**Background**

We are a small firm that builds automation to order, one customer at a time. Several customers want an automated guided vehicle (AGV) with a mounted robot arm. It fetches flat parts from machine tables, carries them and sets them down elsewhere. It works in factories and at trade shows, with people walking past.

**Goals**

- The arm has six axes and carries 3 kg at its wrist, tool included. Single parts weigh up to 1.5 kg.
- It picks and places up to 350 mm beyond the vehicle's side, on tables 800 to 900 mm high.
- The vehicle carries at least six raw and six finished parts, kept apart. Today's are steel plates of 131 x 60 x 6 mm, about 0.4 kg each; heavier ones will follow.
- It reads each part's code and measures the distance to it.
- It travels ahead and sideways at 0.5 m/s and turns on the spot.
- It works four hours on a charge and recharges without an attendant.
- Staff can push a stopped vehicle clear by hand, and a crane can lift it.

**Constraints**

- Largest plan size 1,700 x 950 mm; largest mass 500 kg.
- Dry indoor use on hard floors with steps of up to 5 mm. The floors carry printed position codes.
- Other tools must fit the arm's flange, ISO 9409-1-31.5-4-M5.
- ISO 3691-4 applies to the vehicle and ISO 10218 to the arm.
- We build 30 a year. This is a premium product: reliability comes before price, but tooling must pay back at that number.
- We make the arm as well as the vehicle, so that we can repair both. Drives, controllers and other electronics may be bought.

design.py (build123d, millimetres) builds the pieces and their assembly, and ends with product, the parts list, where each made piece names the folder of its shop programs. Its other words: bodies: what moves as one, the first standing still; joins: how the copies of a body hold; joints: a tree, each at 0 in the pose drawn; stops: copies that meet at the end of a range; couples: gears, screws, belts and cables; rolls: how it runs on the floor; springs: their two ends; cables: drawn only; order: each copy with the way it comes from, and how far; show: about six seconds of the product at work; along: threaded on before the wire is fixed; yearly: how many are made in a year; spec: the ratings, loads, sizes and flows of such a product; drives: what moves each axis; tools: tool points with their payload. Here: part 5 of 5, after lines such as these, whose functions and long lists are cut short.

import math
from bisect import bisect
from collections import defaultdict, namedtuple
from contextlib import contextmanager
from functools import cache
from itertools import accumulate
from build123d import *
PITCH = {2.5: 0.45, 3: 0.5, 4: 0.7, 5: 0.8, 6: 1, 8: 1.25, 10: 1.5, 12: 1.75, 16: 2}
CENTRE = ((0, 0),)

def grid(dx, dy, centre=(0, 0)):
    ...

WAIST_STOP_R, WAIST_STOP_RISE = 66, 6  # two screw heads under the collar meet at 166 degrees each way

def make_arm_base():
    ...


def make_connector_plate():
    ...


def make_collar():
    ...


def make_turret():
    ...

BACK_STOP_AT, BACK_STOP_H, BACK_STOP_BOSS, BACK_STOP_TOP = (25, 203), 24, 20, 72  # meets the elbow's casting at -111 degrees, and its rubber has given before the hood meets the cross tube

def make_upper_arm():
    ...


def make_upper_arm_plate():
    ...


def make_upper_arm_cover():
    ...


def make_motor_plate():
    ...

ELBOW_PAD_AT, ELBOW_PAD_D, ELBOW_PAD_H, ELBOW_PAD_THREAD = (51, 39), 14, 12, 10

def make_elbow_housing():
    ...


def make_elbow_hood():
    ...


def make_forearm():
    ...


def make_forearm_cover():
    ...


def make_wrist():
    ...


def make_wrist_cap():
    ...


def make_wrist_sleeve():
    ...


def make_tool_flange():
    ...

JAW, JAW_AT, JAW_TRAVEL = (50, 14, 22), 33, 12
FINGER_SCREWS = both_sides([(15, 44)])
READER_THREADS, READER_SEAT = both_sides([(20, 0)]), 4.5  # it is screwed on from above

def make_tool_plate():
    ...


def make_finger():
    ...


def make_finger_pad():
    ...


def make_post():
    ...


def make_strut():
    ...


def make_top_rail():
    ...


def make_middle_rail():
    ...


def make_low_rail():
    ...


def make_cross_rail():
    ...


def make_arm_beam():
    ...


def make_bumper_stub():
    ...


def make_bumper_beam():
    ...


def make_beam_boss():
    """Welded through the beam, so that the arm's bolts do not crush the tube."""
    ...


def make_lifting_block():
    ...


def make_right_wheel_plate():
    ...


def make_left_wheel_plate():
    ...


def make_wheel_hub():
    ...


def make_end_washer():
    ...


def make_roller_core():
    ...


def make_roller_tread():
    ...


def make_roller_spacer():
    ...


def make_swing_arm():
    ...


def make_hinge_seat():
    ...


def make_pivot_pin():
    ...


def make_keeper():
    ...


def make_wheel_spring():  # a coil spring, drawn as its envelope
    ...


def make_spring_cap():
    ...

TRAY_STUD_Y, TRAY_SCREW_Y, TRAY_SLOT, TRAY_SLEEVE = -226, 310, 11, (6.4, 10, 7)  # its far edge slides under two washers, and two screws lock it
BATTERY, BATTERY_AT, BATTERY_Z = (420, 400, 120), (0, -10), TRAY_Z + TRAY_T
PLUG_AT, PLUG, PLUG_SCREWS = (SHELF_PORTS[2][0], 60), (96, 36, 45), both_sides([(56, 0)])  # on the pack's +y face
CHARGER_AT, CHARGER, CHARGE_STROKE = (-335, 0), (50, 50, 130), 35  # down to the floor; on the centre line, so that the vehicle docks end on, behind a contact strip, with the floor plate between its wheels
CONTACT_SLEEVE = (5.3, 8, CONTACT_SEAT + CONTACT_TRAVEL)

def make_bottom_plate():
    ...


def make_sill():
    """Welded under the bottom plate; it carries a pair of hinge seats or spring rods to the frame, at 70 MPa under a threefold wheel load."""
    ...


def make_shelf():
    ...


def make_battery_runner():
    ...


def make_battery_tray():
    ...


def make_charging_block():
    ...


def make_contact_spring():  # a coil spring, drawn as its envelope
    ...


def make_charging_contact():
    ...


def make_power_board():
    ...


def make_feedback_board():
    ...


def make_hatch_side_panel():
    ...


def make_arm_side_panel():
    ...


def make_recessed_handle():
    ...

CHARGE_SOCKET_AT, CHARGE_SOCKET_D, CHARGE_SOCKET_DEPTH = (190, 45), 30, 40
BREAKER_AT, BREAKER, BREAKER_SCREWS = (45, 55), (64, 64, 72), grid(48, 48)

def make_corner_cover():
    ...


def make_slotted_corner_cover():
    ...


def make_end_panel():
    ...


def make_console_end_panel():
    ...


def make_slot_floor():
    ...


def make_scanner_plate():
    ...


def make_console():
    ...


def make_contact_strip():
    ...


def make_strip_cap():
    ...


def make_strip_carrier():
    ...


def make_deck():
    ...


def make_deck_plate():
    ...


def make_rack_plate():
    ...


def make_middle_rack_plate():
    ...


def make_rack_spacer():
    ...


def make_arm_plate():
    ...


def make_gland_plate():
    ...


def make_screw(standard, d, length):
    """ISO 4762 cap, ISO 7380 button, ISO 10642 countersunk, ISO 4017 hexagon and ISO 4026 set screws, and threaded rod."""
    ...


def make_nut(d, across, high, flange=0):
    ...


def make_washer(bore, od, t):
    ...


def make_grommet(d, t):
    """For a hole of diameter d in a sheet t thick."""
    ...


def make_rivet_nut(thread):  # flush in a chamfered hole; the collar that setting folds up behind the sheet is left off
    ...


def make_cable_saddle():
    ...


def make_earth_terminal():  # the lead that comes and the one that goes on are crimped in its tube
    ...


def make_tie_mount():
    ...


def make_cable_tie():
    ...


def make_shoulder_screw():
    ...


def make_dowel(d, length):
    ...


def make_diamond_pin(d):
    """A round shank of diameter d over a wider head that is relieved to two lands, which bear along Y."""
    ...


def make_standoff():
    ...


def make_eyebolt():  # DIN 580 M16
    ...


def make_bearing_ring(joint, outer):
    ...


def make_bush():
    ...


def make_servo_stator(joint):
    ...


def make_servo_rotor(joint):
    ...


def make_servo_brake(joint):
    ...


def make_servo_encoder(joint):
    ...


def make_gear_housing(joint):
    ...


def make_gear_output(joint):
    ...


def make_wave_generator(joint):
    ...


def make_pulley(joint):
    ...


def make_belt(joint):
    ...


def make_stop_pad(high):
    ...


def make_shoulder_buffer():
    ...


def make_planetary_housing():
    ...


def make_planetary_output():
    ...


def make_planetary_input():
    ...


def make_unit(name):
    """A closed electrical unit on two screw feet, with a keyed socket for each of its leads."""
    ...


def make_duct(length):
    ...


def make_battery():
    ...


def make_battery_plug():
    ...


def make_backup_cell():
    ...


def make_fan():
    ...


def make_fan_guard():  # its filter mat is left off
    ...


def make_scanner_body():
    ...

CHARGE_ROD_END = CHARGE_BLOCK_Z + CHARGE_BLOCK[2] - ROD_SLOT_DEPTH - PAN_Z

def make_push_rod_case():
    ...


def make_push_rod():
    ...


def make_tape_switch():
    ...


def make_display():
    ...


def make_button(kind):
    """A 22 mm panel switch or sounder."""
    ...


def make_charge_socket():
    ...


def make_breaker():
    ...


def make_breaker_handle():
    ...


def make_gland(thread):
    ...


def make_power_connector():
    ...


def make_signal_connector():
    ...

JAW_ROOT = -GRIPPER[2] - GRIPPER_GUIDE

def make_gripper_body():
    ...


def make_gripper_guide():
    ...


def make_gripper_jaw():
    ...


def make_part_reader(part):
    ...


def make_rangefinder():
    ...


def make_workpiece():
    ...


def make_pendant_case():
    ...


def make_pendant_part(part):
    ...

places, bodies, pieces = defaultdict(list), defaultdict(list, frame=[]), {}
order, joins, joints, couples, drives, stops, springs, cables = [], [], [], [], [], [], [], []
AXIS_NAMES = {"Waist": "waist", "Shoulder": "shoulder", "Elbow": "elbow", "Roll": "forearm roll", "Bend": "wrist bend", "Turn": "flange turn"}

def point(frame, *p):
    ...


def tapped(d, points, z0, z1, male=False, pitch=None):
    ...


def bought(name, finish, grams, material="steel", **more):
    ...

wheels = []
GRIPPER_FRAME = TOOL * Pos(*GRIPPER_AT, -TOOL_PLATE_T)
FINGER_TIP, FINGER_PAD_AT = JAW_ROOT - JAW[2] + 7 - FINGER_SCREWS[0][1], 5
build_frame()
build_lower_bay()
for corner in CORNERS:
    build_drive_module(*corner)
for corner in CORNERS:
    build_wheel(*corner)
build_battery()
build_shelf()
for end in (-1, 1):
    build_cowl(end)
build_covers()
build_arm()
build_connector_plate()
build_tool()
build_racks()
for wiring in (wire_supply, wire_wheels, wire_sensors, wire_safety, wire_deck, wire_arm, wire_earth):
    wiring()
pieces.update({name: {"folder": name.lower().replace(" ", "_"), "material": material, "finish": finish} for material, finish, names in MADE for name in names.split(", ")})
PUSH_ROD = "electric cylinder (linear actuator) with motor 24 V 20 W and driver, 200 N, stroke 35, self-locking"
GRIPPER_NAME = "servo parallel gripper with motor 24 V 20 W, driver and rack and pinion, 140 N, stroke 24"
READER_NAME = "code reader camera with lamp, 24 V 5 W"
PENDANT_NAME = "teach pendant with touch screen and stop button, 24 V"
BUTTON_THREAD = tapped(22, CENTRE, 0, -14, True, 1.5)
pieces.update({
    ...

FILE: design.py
    "Battery": bought("lithium iron phosphate pack 48 V 80 Ah, with protection board, fuse, thermistor, touch-proof socket and switched charge port with two 40 A fuses", "#27456e paint", 40000,
                      threads=[{"male": False, "d": 4, "pitch": PITCH[4], "from": [PLUG_AT[0] + x, BATTERY[1] / 2, PLUG_AT[1]], "to": [PLUG_AT[0] + x, BATTERY[1] / 2 - 10, PLUG_AT[1]]} for x, _ in PLUG_SCREWS]),
    "Battery plug": bought("battery plug, keyed and touch-proof, 2 poles 160 A and 4 charge poles 40 A", "grey plastic", 280, "PC"),
    "Backup cell": bought("lithium back-up cell ER14250 3.6 V 1.2 Ah, in a case with protection resistor, lead and plug", "black plastic", 16, "PA6"),
    "Breaker": bought("two-pole rotary circuit breaker and isolator 80 V DC, 125 A, for panel mounting", "light grey plastic", 420, "PA6", threads=tapped(4, BREAKER_SCREWS, 0, -10)),
    "Breaker handle": bought("padlockable rotary handle 64 x 64", "black plastic", 60, "PA6"),
    "Fan": bought("fan 120 x 25, 24 V 4 W", "black plastic", 160, "PBT"),
    "Fan guard": bought("finger guard (grille) with filter mat, for a 120 mm fan", "zinc steel", 50),
    "Laser scanner": bought("safety laser scanner 270 degrees, protective field 4 m, 80 ms, with two safe outputs and switched fields, 24 V 4 W", "black plastic", 250, "PC", threads=tapped(4, grid(44, 44), 0, -8)),
    "Push rod case": bought(PUSH_ROD, "aluminium", 650, "aluminium"),
    "Push rod": bought(PUSH_ROD, "bright steel", 170, threads=tapped(8, CENTRE, CHARGE_ROD_END, CHARGE_ROD_END + 18)),
    "Tape switch": bought("ribbon contact switch 14 x 4, 24 V, with 8.2 kohm end resistor", "yellow plastic", 70, "PVC"),
    "Display": bought("touch panel 7 inch, 24 V 8 W", "dark grey plastic", 600, "ABS"),
    "Stop button": bought("emergency stop button 22 mm, 40 mm head, twist release, 2 NC, 24 V", "#c0281e plastic", 60, "PA6", threads=BUTTON_THREAD),
    "Key switch": bought("key selector switch 22 mm, 24 V", "black plastic", 70, "PA6", threads=BUTTON_THREAD),
    "Start button": bought("push button 22 mm, 24 V", "green plastic", 40, "PA6", threads=BUTTON_THREAD),
    "Brake release button": bought("guarded push button 22 mm, hold to run, 24 V 4 A", "blue plastic", 45, "PA6", threads=BUTTON_THREAD),
    "Sounder": bought("panel buzzer 22 mm with flashing lamp, 90 dB, 24 V 1 W", "#e08a1c plastic", 35, "PC", threads=BUTTON_THREAD),
    "Charge socket": bought("charge socket 30 mm, 2 poles, keyed and touch-proof, with cap, 60 V DC 50 A", "black plastic", 90, "PA6", threads=tapped(CHARGE_SOCKET_D, CENTRE, 0, -14, True, 1.5)),
    "Power connector": bought("heavy-duty connector, 32 poles and earth, 400 V 10 A, keyed, with hood and M25 gland", "grey paint", 260, "aluminium"),
    "Signal connector": bought("circular connector M20, 12 poles, keyed, with plug", "bright steel", 90, "brass", threads=tapped(20, CENTRE, 0, -12, True, 1)),
    "Gripper body": bought(GRIPPER_NAME, "aluminium", 420, "aluminium"),
    "Gripper guide": bought(GRIPPER_NAME, "black paint", 140, "aluminium"),
    "Gripper jaw": bought(GRIPPER_NAME, "aluminium", 50, "aluminium", threads=[{"male": False, "d": 4, "pitch": 0.7, "from": [x, JAW_AT + JAW[1] / 2, JAW_ROOT - JAW[2] + 7], "to": [x, JAW_AT + JAW[1] / 2 - 9, JAW_ROOT - JAW[2] + 7]} for x, _ in FINGER_SCREWS]),
    "Part reader foot": bought(READER_NAME, "black paint", 50, "aluminium", threads=tapped(4, READER_THREADS, 0, -9)),
    "Part reader case": bought(READER_NAME, "#3d6c94 paint", 130, "aluminium"),
    "Part reader lens": bought(READER_NAME, "black plastic", 50, "PC"),
    "Rangefinder": bought("laser rangefinder, 24 V 2 W", "black plastic", 70, "PC"),
    "Pendant case": bought(PENDANT_NAME, "#6d6e6c plastic", 850, "PC-ABS"),
    "Pendant screen": bought(PENDANT_NAME, "#23272b plastic", 90, "glass"),
    "Pendant stop collar": bought(PENDANT_NAME, "yellow plastic", 10, "PA6"),
    "Pendant stop button": bought(PENDANT_NAME, "#c0281e plastic", 20, "PA6"),
    "Pendant joystick": bought(PENDANT_NAME, "light grey plastic", 30, "PA6"),
})

if __name__ == "__main__":
    assembly = Compound(children=[
        *[at * make_bottom_plate() for at in places["Bottom plate"]],  # Bottom plate
        *[at * make_sill() for at in places["Sill"]],  # Sill
        *[at * make_low_rail() for at in places["Low rail"]],  # Low rail
        *[at * make_strut() for at in places["Strut"]],  # Strut
        *[at * make_post() for at in places["Post"]],  # Post
        *[at * make_middle_rail() for at in places["Middle rail"]],  # Middle rail
        *[at * make_top_rail() for at in places["Top rail"]],  # Top rail
        *[at * make_lifting_block() for at in places["Lifting block"]],  # Lifting block
        *[at * make_cross_rail() for at in places["Cross rail"]],  # Cross rail
        *[at * make_arm_beam() for at in places["Arm beam"]],  # Arm beam
        *[at * make_beam_boss() for at in places["Beam boss"]],  # Beam boss
        *[at * make_battery_tray() for at in places["Battery tray"]],  # Battery tray
        *[at * make_charging_block() for at in places["Charging block"]],  # Charging block
        *[at * make_charging_contact() for at in places["Charging contact"]],  # Charging contact
        *[at * make_swing_arm() for at in places["Swing arm"]],  # Swing arm
        *[at * make_hinge_seat() for at in places["Hinge seat"]],  # Hinge seat
        *[at * make_pivot_pin() for at in places["Pivot pin"]],  # Pivot pin
        *[at * make_keeper() for at in places["Keeper"]],  # Keeper
        *[at * make_wheel_spring() for at in places["Wheel spring"]],  # Wheel spring
        *[at * make_spring_cap() for at in places["Spring cap"]],  # Spring cap
        *[at * make_wheel_hub() for at in places["Wheel hub"]],  # Wheel hub
        *[at * make_right_wheel_plate() for at in places["Right wheel plate"]],  # Right wheel plate
        *[at * make_roller_core() for at in places["Roller core"]],  # Roller core
        *[at * make_roller_tread() for at in places["Roller tread"]],  # Roller tread
        *[at * make_roller_spacer() for at in places["Roller spacer"]],  # Roller spacer
        *[at * make_end_washer() for at in places["End washer"]],  # End washer
        *[at * make_left_wheel_plate() for at in places["Left wheel plate"]],  # Left wheel plate
        *[at * make_shelf() for at in places["Shelf"]],  # Shelf
        *[at * make_power_board() for at in places["Power board"]],  # Power board
        *[at * make_end_panel() for at in places["End panel"]],  # End panel
        *[at * make_corner_cover() for at in places["Corner cover"]],  # Corner cover
        *[at * make_slotted_corner_cover() for at in places["Slotted corner cover"]],  # Slotted corner cover
        *[at * make_slot_floor() for at in places["Slot floor"]],  # Slot floor
        *[at * make_scanner_plate() for at in places["Scanner plate"]],  # Scanner plate
        *[at * make_contact_strip() for at in places["Contact strip"]],  # Contact strip
        *[at * make_strip_carrier() for at in places["Strip carrier"]],  # Strip carrier
        *[at * make_strip_cap() for at in places["Strip cap"]],  # Strip cap
        *[at * make_console_end_panel() for at in places["Console end panel"]],  # Console end panel
        *[at * make_console() for at in places["Console"]],  # Console
        *[at * make_deck() for at in places["Deck"]],  # Deck
        *[at * make_arm_plate() for at in places["Arm plate"]],  # Arm plate
        *[at * make_gland_plate() for at in places["Gland plate"]],  # Gland plate
        *[at * make_hatch_side_panel() for at in places["Hatch side panel"]],  # Hatch side panel
        *[at * make_recessed_handle() for at in places["Recessed handle"]],  # Recessed handle
        *[at * make_arm_side_panel() for at in places["Arm side panel"]],  # Arm side panel
        *[at * make_arm_base() for at in places["Arm base"]],  # Arm base
        *[at * make_connector_plate() for at in places["Connector plate"]],  # Connector plate
        *[at * make_feedback_board() for at in places["Feedback board"]],  # Feedback board
        *[at * make_collar() for at in places["Collar"]],  # Collar
        *[at * make_turret() for at in places["Turret"]],  # Turret
        *[at * make_upper_arm() for at in places["Upper arm"]],  # Upper arm
        *[at * make_motor_plate() for at in places["Motor plate"]],  # Motor plate
        *[at * make_elbow_housing() for at in places["Elbow housing"]],  # Elbow housing
        *[at * make_upper_arm_plate() for at in places["Upper arm plate"]],  # Upper arm plate
        *[at * make_forearm() for at in places["Forearm"]],  # Forearm
        *[at * make_wrist() for at in places["Wrist"]],  # Wrist
        *[at * make_wrist_sleeve() for at in places["Wrist sleeve"]],  # Wrist sleeve

        *[at * make_tool_flange() for at in places["Tool flange"]],  # Tool flange
        *[at * make_wrist_cap() for at in places["Wrist cap"]],  # Wrist cap
        *[at * make_forearm_cover() for at in places["Forearm cover"]],  # Forearm cover
        *[at * make_elbow_hood() for at in places["Elbow hood"]],  # Elbow hood
        *[at * make_upper_arm_cover() for at in places["Upper arm cover"]],  # Upper arm cover
        *[at * make_tool_plate() for at in places["Tool plate"]],  # Tool plate
        *[at * make_finger() for at in places["Finger"]],  # Finger
        *[at * make_finger_pad() for at in places["Finger pad"]],  # Finger pad
        *[at * make_rack_plate() for at in places["Rack plate"]],  # Rack plate
        *[at * make_rack_spacer() for at in places["Rack spacer"]],  # Rack spacer
        *[at * make_deck_plate() for at in places["Deck plate"]],  # Deck plate
        *[at * make_bumper_stub() for at in places["Bumper stub"]],  # Bumper stub
        *[at * make_bumper_beam() for at in places["Bumper beam"]],  # Bumper beam
        *[at * make_battery_runner() for at in places["Battery runner"]],  # Battery runner
        *[at * make_contact_spring() for at in places["Contact spring"]],  # Contact spring
        *[at * make_middle_rack_plate() for at in places["Middle rack plate"]],  # Middle rack plate
        *[at * make_battery() for at in places["Battery"]],  # Battery
        *[at * make_unit("Floor reader") for at in places["Floor reader"]],  # Floor reader
        *[at * make_grommet(18, 6) for at in places["Grommet 18x6"]],  # Grommet 18x6
        *[at * make_push_rod_case() for at in places["Push rod case"]],  # Push rod case
        *[at * make_push_rod() for at in places["Push rod"]],  # Push rod
        *[at * make_fan() for at in places["Fan"]],  # Fan
        *[at * make_fan_guard() for at in places["Fan guard"]],  # Fan guard
        *[at * make_bush() for at in places["Pivot bush"]],  # Pivot bush
        *[at * make_planetary_housing() for at in places["Wheel reducer housing"]],  # Wheel reducer housing
        *[at * make_planetary_output() for at in places["Wheel reducer output"]],  # Wheel reducer output
        *[at * make_planetary_input() for at in places["Wheel reducer input"]],  # Wheel reducer input
        *[at * make_servo_stator("Wheel") for at in places["Wheel motor stator"]],  # Wheel motor stator
        *[at * make_servo_rotor("Wheel") for at in places["Wheel motor rotor"]],  # Wheel motor rotor
        *[at * make_servo_brake("Wheel") for at in places["Wheel motor brake"]],  # Wheel motor brake
        *[at * make_servo_encoder("Wheel") for at in places["Wheel motor encoder"]],  # Wheel motor encoder
        *[at * make_bearing_ring("Roller", False) for at in places["Roller bearing inner ring"]],  # Roller bearing inner ring
        *[at * make_bearing_ring("Roller", True) for at in places["Roller bearing outer ring"]],  # Roller bearing outer ring
        *[at * make_shoulder_screw() for at in places["Shoulder screw"]],  # Shoulder screw
        *[at * make_grommet(70, 3) for at in places["Grommet 70x3"]],  # Grommet 70x3
        *[at * make_duct(330) for at in places["Wiring duct 330"]],  # Wiring duct 330
        *[at * make_duct(490) for at in places["Wiring duct 490"]],  # Wiring duct 490
        *[at * make_standoff() for at in places["Standoff"]],  # Standoff
        *[at * make_unit("Arm controller") for at in places["Arm controller"]],  # Arm controller
        *[at * make_unit("Inverter") for at in places["Inverter"]],  # Inverter
        *[at * make_unit("Computer") for at in places["Computer"]],  # Computer
        *[at * make_unit("Wheel driver") for at in places["Wheel driver"]],  # Wheel driver
        *[at * make_unit("Converter") for at in places["Converter"]],  # Converter
        *[at * make_breaker() for at in places["Breaker"]],  # Breaker
        *[at * make_unit("Contactor") for at in places["Contactor"]],  # Contactor
        *[at * make_unit("Fuse box") for at in places["Fuse box"]],  # Fuse box
        *[at * make_unit("Safety relay") for at in places["Safety relay"]],  # Safety relay
        *[at * make_scanner_body() for at in places["Laser scanner"]],  # Laser scanner
        *[at * make_grommet(8, 2) for at in places["Grommet 8x2"]],  # Grommet 8x2
        *[at * make_tape_switch() for at in places["Tape switch"]],  # Tape switch
        *[at * make_display() for at in places["Display"]],  # Display
        *[at * make_button("stop") for at in places["Stop button"]],  # Stop button
        *[at * make_button("key") for at in places["Key switch"]],  # Key switch
        *[at * make_button("start") for at in places["Start button"]],  # Start button
        *[at * make_eyebolt() for at in places["Eyebolt"]],  # Eyebolt
        *[at * make_gland(16) for at in places["Cable gland"]],  # Cable gland
        *[at * make_gland(25) for at in places["Power cable gland"]],  # Power cable gland
        *[at * make_earth_terminal() for at in places["Earth terminal"]],  # Earth terminal
        *[at * make_tie_mount() for at in places["Cable tie mount"]],  # Cable tie mount
        *[at * make_cable_tie() for at in places["Cable tie"]],  # Cable tie
        *[at * make_power_connector() for at in places["Power connector"]],  # Power connector
        *[at * make_signal_connector() for at in places["Signal connector"]],  # Signal connector
        *[at * make_gear_housing("Waist") for at in places["Waist reducer housing"]],  # Waist reducer housing
        *[at * make_gear_output("Waist") for at in places["Waist reducer output"]],  # Waist reducer output
        *[at * make_wave_generator("Waist") for at in places["Waist wave generator"]],  # Waist wave generator
        *[at * make_servo_stator("Waist") for at in places["Waist motor stator"]],  # Waist motor stator
        *[at * make_servo_rotor("Waist") for at in places["Waist motor rotor"]],  # Waist motor rotor
        *[at * make_servo_brake("Waist") for at in places["Waist motor brake"]],  # Waist motor brake
        *[at * make_servo_encoder("Waist") for at in places["Waist motor encoder"]],  # Waist motor encoder
        *[at * make_washer(10.5, 18, WAIST_STOP_RISE) for at in places["Stop spacer"]],  # Stop spacer
        *[at * make_gear_housing("Shoulder") for at in places["Shoulder reducer housing"]],  # Shoulder reducer housing
        *[at * make_gear_output("Shoulder") for at in places["Shoulder reducer output"]],  # Shoulder reducer output
        *[at * make_wave_generator("Shoulder") for at in places["Shoulder wave generator"]],  # Shoulder wave generator
        *[at * make_servo_stator("Shoulder") for at in places["Shoulder motor stator"]],  # Shoulder motor stator
        *[at * make_servo_rotor("Shoulder") for at in places["Shoulder motor rotor"]],  # Shoulder motor rotor
        *[at * make_servo_brake("Shoulder") for at in places["Shoulder motor brake"]],  # Shoulder motor brake
        *[at * make_servo_encoder("Shoulder") for at in places["Shoulder motor encoder"]],  # Shoulder motor encoder
        *[at * make_bearing_ring("Shoulder", False) for at in places["Shoulder bearing inner ring"]],  # Shoulder bearing inner ring
        *[at * make_bearing_ring("Shoulder", True) for at in places["Shoulder bearing outer ring"]],  # Shoulder bearing outer ring
        *[at * make_gear_housing("Elbow") for at in places["Elbow reducer housing"]],  # Elbow reducer housing
        *[at * make_gear_output("Elbow") for at in places["Elbow reducer output"]],  # Elbow reducer output
        *[at * make_wave_generator("Elbow") for at in places["Elbow wave generator"]],  # Elbow wave generator
        *[at * make_servo_stator("Elbow") for at in places["Elbow motor stator"]],  # Elbow motor stator
        *[at * make_servo_rotor("Elbow") for at in places["Elbow motor rotor"]],  # Elbow motor rotor
        *[at * make_servo_brake("Elbow") for at in places["Elbow motor brake"]],  # Elbow motor brake
        *[at * make_servo_encoder("Elbow") for at in places["Elbow motor encoder"]],  # Elbow motor encoder
        *[at * make_pulley("Elbow") for at in places["Elbow pulley"]],  # Elbow pulley
        *[at * make_belt("Elbow") for at in places["Elbow belt"]],  # Elbow belt
        *[at * make_stop_pad(ELBOW_PAD_H) for at in places["Elbow stop pad"]],  # Elbow stop pad
        *[at * make_bearing_ring("Elbow", False) for at in places["Elbow bearing inner ring"]],  # Elbow bearing inner ring
        *[at * make_bearing_ring("Elbow", True) for at in places["Elbow bearing outer ring"]],  # Elbow bearing outer ring
        *[at * make_gear_housing("Roll") for at in places["Roll reducer housing"]],  # Roll reducer housing
        *[at * make_gear_output("Roll") for at in places["Roll reducer output"]],  # Roll reducer output
        *[at * make_wave_generator("Roll") for at in places["Roll wave generator"]],  # Roll wave generator
        *[at * make_servo_stator("Roll") for at in places["Roll motor stator"]],  # Roll motor stator
        *[at * make_servo_rotor("Roll") for at in places["Roll motor rotor"]],  # Roll motor rotor
        *[at * make_servo_brake("Roll") for at in places["Roll motor brake"]],  # Roll motor brake
        *[at * make_servo_encoder("Roll") for at in places["Roll motor encoder"]],  # Roll motor encoder
        *[at * make_servo_stator("Bend") for at in places["Bend motor stator"]],  # Bend motor stator
        *[at * make_servo_rotor("Bend") for at in places["Bend motor rotor"]],  # Bend motor rotor
        *[at * make_servo_brake("Bend") for at in places["Bend motor brake"]],  # Bend motor brake
        *[at * make_servo_encoder("Bend") for at in places["Bend motor encoder"]],  # Bend motor encoder
        *[at * make_gear_housing("Bend") for at in places["Bend reducer housing"]],  # Bend reducer housing
        *[at * make_gear_output("Bend") for at in places["Bend reducer output"]],  # Bend reducer output
        *[at * make_wave_generator("Bend") for at in places["Bend wave generator"]],  # Bend wave generator
        *[at * make_pulley("Bend") for at in places["Bend pulley"]],  # Bend pulley
        *[at * make_belt("Bend") for at in places["Bend belt"]],  # Bend belt
        *[at * make_bearing_ring("Bend", False) for at in places["Bend bearing inner ring"]],  # Bend bearing inner ring
        *[at * make_bearing_ring("Bend", True) for at in places["Bend bearing outer ring"]],  # Bend bearing outer ring
        *[at * make_gear_housing("Turn") for at in places["Turn reducer housing"]],  # Turn reducer housing
        *[at * make_gear_output("Turn") for at in places["Turn reducer output"]],  # Turn reducer output
        *[at * make_wave_generator("Turn") for at in places["Turn wave generator"]],  # Turn wave generator
        *[at * make_servo_stator("Turn") for at in places["Turn motor stator"]],  # Turn motor stator
        *[at * make_servo_rotor("Turn") for at in places["Turn motor rotor"]],  # Turn motor rotor
        *[at * make_servo_brake("Turn") for at in places["Turn motor brake"]],  # Turn motor brake
        *[at * make_servo_encoder("Turn") for at in places["Turn motor encoder"]],  # Turn motor encoder
        *[at * make_cable_saddle() for at in places["Cable saddle"]],  # Cable saddle
        *[at * make_rangefinder() for at in places["Rangefinder"]],  # Rangefinder
        *[at * make_gripper_body() for at in places["Gripper body"]],  # Gripper body
        *[at * make_gripper_guide() for at in places["Gripper guide"]],  # Gripper guide
        *[at * make_gripper_jaw() for at in places["Gripper jaw"]],  # Gripper jaw
        *[at * make_part_reader("foot") for at in places["Part reader foot"]],  # Part reader foot
        *[at * make_part_reader("case") for at in places["Part reader case"]],  # Part reader case
        *[at * make_part_reader("lens") for at in places["Part reader lens"]],  # Part reader lens
        *[at * make_workpiece() for at in places["Workpiece"]],  # Workpiece
        *[at * make_pendant_case() for at in places["Pendant case"]],  # Pendant case
        *[at * make_pendant_part("screen") for at in places["Pendant screen"]],  # Pendant screen
        *[at * make_pendant_part("collar") for at in places["Pendant stop collar"]],  # Pendant stop collar
        *[at * make_pendant_part("stop") for at in places["Pendant stop button"]],  # Pendant stop button
        *[at * make_pendant_part("joystick") for at in places["Pendant joystick"]],  # Pendant joystick
        *[at * make_rivet_nut(5) for at in places["Rivet nut M5"]],  # Rivet nut M5
        *[at * make_rivet_nut(6) for at in places["Rivet nut M6"]],  # Rivet nut M6
        *[at * make_screw("ISO4762", 5, 8) for at in places["Cap screw M5x8"]],  # Cap screw M5x8
        *[at * make_screw("ISO4762", 5, 10) for at in places["Cap screw M5x10"]],  # Cap screw M5x10
        *[at * make_washer(5.3, 10, 1) for at in places["Washer M5"]],  # Washer M5
        *[at * make_screw("ISO4762", 5, 14) for at in places["Cap screw M5x14"]],  # Cap screw M5x14
        *[at * make_washer(8.4, 16, 1.6) for at in places["Washer M8"]],  # Washer M8
        *[at * make_screw("ISO4762", 8, 20) for at in places["Cap screw M8x20"]],  # Cap screw M8x20
        *[at * make_nut(4, 7, 5) for at in places["Lock nut M4"]],  # Lock nut M4
        *[at * make_screw("ISO4017", 12, 150) for at in places["Hexagon bolt M12x150"]],  # Hexagon bolt M12x150
        *[at * make_grommet(14, 3) for at in places["Grommet 14x3"]],  # Grommet 14x3
        *[at * make_battery_plug() for at in places["Battery plug"]],  # Battery plug
        *[at * make_unit("Distribution block") for at in places["Distribution block"]],  # Distribution block
        *[at * make_unit("Precharge unit") for at in places["Precharge unit"]],  # Precharge unit
        *[at * make_breaker_handle() for at in places["Breaker handle"]],  # Breaker handle
        *[at * make_button("guarded") for at in places["Brake release button"]],  # Brake release button
        *[at * make_button("sounder") for at in places["Sounder"]],  # Sounder
        *[at * make_charge_socket() for at in places["Charge socket"]],  # Charge socket
        *[at * make_stop_pad(BACK_STOP_H) for at in places["Elbow back stop"]],  # Elbow back stop
        *[at * make_shoulder_buffer() for at in places["Shoulder buffer"]],  # Shoulder buffer
        *[at * make_backup_cell() for at in places["Backup cell"]],  # Backup cell
        *[at * make_nut(12, 18, 10.8) for at in places["Nut M12"]],  # Nut M12
        *[at * make_nut(12, 18, 6) for at in places["Thin nut M12"]],  # Thin nut M12
        *[at * make_screw("ISO4762", 5, 12) for at in places["Cap screw M5x12"]],  # Cap screw M5x12
        *[at * make_screw("ISO4762", 4, 12) for at in places["Cap screw M4x12"]],  # Cap screw M4x12
        *[at * make_screw("ISO4026", 5, 8) for at in places["Set screw M5x8"]],  # Set screw M5x8
        *[at * make_screw("ISO4762", 8, 30) for at in places["Cap screw M8x30"]],  # Cap screw M8x30
        *[at * make_screw("ISO4762", 6, 25) for at in places["Cap screw M6x25"]],  # Cap screw M6x25
        *[at * make_nut(6, 10, 6, 14) for at in places["Flange nut M6"]],  # Flange nut M6
        *[at * make_screw("ISO10642", 8, 20) for at in places["Countersunk screw M8x20"]],  # Countersunk screw M8x20
        *[at * make_screw("ISO4762", 6, 18) for at in places["Cap screw M6x18"]],  # Cap screw M6x18
        *[at * make_rivet_nut(4) for at in places["Rivet nut M4"]],  # Rivet nut M4
        *[at * make_screw("ISO4762", 3, 6) for at in places["Cap screw M3x6"]],  # Cap screw M3x6
        *[at * make_screw("ISO4762", 6, 16) for at in places["Cap screw M6x16"]],  # Cap screw M6x16
        *[at * make_screw("ISO4762", 4, 10) for at in places["Cap screw M4x10"]],  # Cap screw M4x10
        *[at * make_screw("ISO7380", 4, 12) for at in places["Button screw M4x12"]],  # Button screw M4x12
        *[at * make_nut(22, 27, 5) for at in places["Panel nut M22"]],  # Panel nut M22
        *[at * make_screw("ISO10642", 10, 40) for at in places["Countersunk screw M10x40"]],  # Countersunk screw M10x40
        *[at * make_screw("ISO7380", 5, 14) for at in places["Button screw M5x14"]],  # Button screw M5x14
        *[at * make_dowel(6, 20) for at in places["Dowel pin 6x20"]],  # Dowel pin 6x20
        *[at * make_screw("ISO4762", 10, 25) for at in places["Cap screw M10x25"]],  # Cap screw M10x25
        *[at * make_nut(20, 24, 4) for at in places["Panel nut M20"]],  # Panel nut M20
        *[at * make_screw("ISO4762", 5, 6) for at in places["Cap screw M5x6"]],  # Cap screw M5x6
        *[at * make_screw("ISO4762", 4, 14) for at in places["Cap screw M4x14"]],  # Cap screw M4x14
        *[at * make_screw("ISO4762", 4, 20) for at in places["Cap screw M4x20"]],  # Cap screw M4x20
        *[at * make_screw("ISO4762", 10, 20) for at in places["Cap screw M10x20"]],  # Cap screw M10x20
        *[at * make_screw("ISO4762", 10, 16) for at in places["Cap screw M10x16"]],  # Cap screw M10x16
        *[at * make_screw("ISO4762", 5, 16) for at in places["Cap screw M5x16"]],  # Cap screw M5x16
        *[at * make_dowel(6, 16) for at in places["Dowel pin 6x16"]],  # Dowel pin 6x16
        *[at * make_screw("ISO4762", 3, 14) for at in places["Cap screw M3x14"]],  # Cap screw M3x14
        *[at * make_screw("ISO4762", 3, 8) for at in places["Cap screw M3x8"]],  # Cap screw M3x8
        *[at * make_screw("ISO4026", 3, 6) for at in places["Set screw M3x6"]],  # Set screw M3x6
        *[at * make_screw("ISO4762", 5, 18) for at in places["Cap screw M5x18"]],  # Cap screw M5x18
        *[at * make_screw("ISO4762", 3, 10) for at in places["Cap screw M3x10"]],  # Cap screw M3x10
        *[at * make_screw("ISO4762", 3, 12) for at in places["Cap screw M3x12"]],  # Cap screw M3x12
        *[at * make_screw("ISO4762", 2.5, 10) for at in places["Cap screw M2.5x10"]],  # Cap screw M2.5x10
        *[at * make_dowel(5, 12) for at in places["Dowel pin 5x12"]],  # Dowel pin 5x12
        *[at * make_screw("ROD", 8, 40) for at in places["Stud M8x40"]],  # Stud M8x40
        *[at * make_screw("ISO7380", 8, 25) for at in places["Button screw M8x25"]],  # Button screw M8x25
        *[at * make_screw("ISO10642", 6, 20) for at in places["Countersunk screw M6x20"]],  # Countersunk screw M6x20
        *[at * make_screw("ISO10642", 5, 14) for at in places["Countersunk screw M5x14"]],  # Countersunk screw M5x14
        *[at * make_washer(*CONTACT_SLEEVE) for at in places["Contact sleeve"]],  # Contact sleeve
        *[at * make_washer(*TRAY_SLEEVE) for at in places["Tray sleeve"]],  # Tray sleeve
        *[at * make_washer(6.4, 18, 1.6) for at in places["Wide washer M6"]],  # Wide washer M6
        *[at * make_screw("ISO4762", 6, 20) for at in places["Cap screw M6x20"]],  # Cap screw M6x20
        *[at * make_screw("ISO4762", 6, 10) for at in places["Cap screw M6x10"]],  # Cap screw M6x10
        *[at * make_screw("ISO4762", 4, 40) for at in places["Cap screw M4x40"]],  # Cap screw M4x40
        *[at * make_screw("ISO7380", 4, 14) for at in places["Button screw M4x14"]],  # Button screw M4x14
        *[at * make_screw("ISO4762", 4, 8) for at in places["Cap screw M4x8"]],  # Cap screw M4x8
        *[at * make_screw("ISO10642", 3, 12) for at in places["Countersunk screw M3x12"]],  # Countersunk screw M3x12
        *[at * make_nut(30, 36, 5) for at in places["Panel nut M30"]],  # Panel nut M30
        *[at * make_diamond_pin(5) for at in places["Diamond pin 5x12"]],  # Diamond pin 5x12
        *[at * make_diamond_pin(4) for at in places["Diamond pin 4x10"]],  # Diamond pin 4x10
        *[at * make_diamond_pin(3) for at in places["Diamond pin 3x8"]],  # Diamond pin 3x8
        *[at * make_dowel(3, 8) for at in places["Dowel pin 3x8"]],  # Dowel pin 3x8
    ])

OVER_RACK = {"waist": -187, "shoulder": 27.9, "elbow": 6.4, "wrist bend": -34.3, "flange turn": -97}
product = {
    "name": "Omnidirectional AGV with six-axis arm",
    "yearly": 30,
    "pieces": pieces,
    "bodies": dict(bodies),
    "joins": joins,
    "joints": joints,
    "couples": couples,
    "drives": drives,
    "stops": stops,
    "springs": springs,
    # Rails
    #   48 V, 100 A: battery, through its plug and the lockable 125 A breaker on the console, to the distribution block; from there to the inverter, the contactor and the converter's 15 A fuse (10 mm leads).
    #   Charging, 30 A: two 6 mm leads (6 mm2), soldered to the contacts, and two more from the console's 50 A socket, which also wakes a flat battery. Each pair has a 40 A fuse in the pack's charge port,
    #   which keeps them dead until it finds a charger.
    #   48 V, 40 A (80 A peak): contactor, through a 20 A fuse each, to the four wheel drivers (7 mm leads).
    #   48 V, 2.5 A at most: the precharge unit bridges the contactor for a second before it closes, between the fuse box's live and switched bars, through a 3 A fuse at each (4 mm leads).
    #   230 V, 13 A: inverter, through its own breaker, to the arm controller (9 mm, with earth). The frame has its own earth lead and screw.
    #   The arm's earth: two cores of its power cable to the connector's earth pin and housing, then a green-yellow 2 mm lead (1 mm2) from screw to screw: base, turret, upper arm, elbow housing, forearm, wrist.
    #   24 V, 15 A (9 A used): converter to the power board, whose fused outlets feed computer, safety controller, floor reader, two scanners, two fans, display, the logic and brake of each wheel driver,
    #   the wheels' brake release, and, through the safety controller's two relays, push rod and tool.
    # Drives
    #   Each wheel motor and its brake: its own driver (15 A, 30 A peak), by an orange 8 mm lead; its encoder by a green 5 mm lead. The drivers hang on the computer's CAN bus.
    #   The six arm motors and brakes: the controller's drives, by the grey screened 17 mm cable (32 x 0.75 mm2: 18 phases, 12 for the brakes, 2 earths) to the power connector,
    #   then an orange lead each through the hollow joints: 5 mm (6 x 0.5 mm2) for up to 2.7 A (8 A peak), 4 mm (6 x 0.25 mm2) for up to 0.9 A.
    #   Their encoders: a green 3.5 mm lead each to the feedback board with its 3.6 V back-up cell, then by the grey 8 mm cable to the controller.
    #   Push rod and gripper have drivers built in. Two black 5 mm cables run outside the arm: 24 V to the gripper, and a bus through part reader and rangefinder to the gripper.
    #   These two hang free but for the saddle on the elbow. The joints' ranges are the bare arm's: with this tool, the controller's safe limits are 180 degrees each way for the flange and 100 for the bend.
    # Inputs
    #   Scanners, floor reader, display, push rod, safety controller and arm controller: green data leads to the computer. The pendant: its red lead to the arm controller.
    # Warning
    #   A 24 V output of the computer drives the console's sounder and its lamp by a grey 4 mm lead: for 2 s before the vehicle or the arm starts, while it travels, and when a scanner's warning field is entered.
    # Stopping (yellow leads)
    #   The safety controller reads the console's stop button, key and start button, the pendant's stop button (passed on by the arm controller), both scanners, both contact strips,
    #   the contactor's mirror contact and the arm controller's safe "arm folded" output. The wheels drive only while the arm is folded over the deck; the arm moves only while they are braked and their torque is off.
    #   A scanner opens the arm's two-channel protective stop input, which brakes all six axes in 0.3 s; it also makes the wheel drivers brake to rest, then sets their safe torque off.
    #   A stop button or strip does the same, drops the contactor, opens the arm's emergency stop input and cuts push rod and tool; the brakes close.
    #   While the arm works, the fields reach 2.7 m from its axis: 814 of reach, 640 that a person walks in 0.4 s, 1134 for reaching over a field 165 above the floor, and 100 for the scanners' error.
    #   The scanners guard all four sides at 0.56 m/s. The vehicle docks end on: only the field ahead of a contact strip is ever shortened, and then the drivers allow only straight travel along x
    #   at a safe speed of 0.3 m/s, from which it stops in 23 of the strip's 35 mm. Sideways and on the spot it moves only with its full fields.
    #   While stopped, two hold-to-run buttons on the console lift the wheels' brakes (24 V straight to the drivers' release inputs) and the arm's (through its controller).
    "cables": cables,
    "order": order,
    "rolls": {"along": [1, 0, 0], "wheels": wheels},  # it also runs sideways and spins on the spot
    "tools": [{"on": "Gripper guide-1", "at": point(GRIPPER_FRAME, 0, 0, FINGER_TIP + FINGER_PAD_AT), "payload_kg": 1.5}],  # between the finger pads: the arm's 3 kg, less the tool's 1.5 kg
    "show": [
        {"move": {"roll": -400}, "seconds": 1.2},
        {"move": OVER_RACK, "seconds": 1.3},
        {"move": {"shoulder": 43.3, "elbow": 15, "wrist bend": -58.3}, "seconds": 0.6},
        {"move": {"first jaw": 8}, "seconds": 0.3},
        {"move": {"first jaw": 0}, "seconds": 0.3},
        {"move": OVER_RACK, "seconds": 0.5},
        {"move": {"waist": -90, "shoulder": 60, "elbow": -50, "forearm roll": 90, "wrist bend": -50, "flange turn": 90}, "seconds": 1},
        {"move": {**dict.fromkeys(AXIS_NAMES.values(), 0), "roll": 0}, "seconds": 1.2},
        {"move": {"charging rod": CHARGE_STROKE - 3}, "seconds": 0.4},
    ],
    "spec": {"grams": 390000, "size": [1524, 850, None], "volts": 48},
}
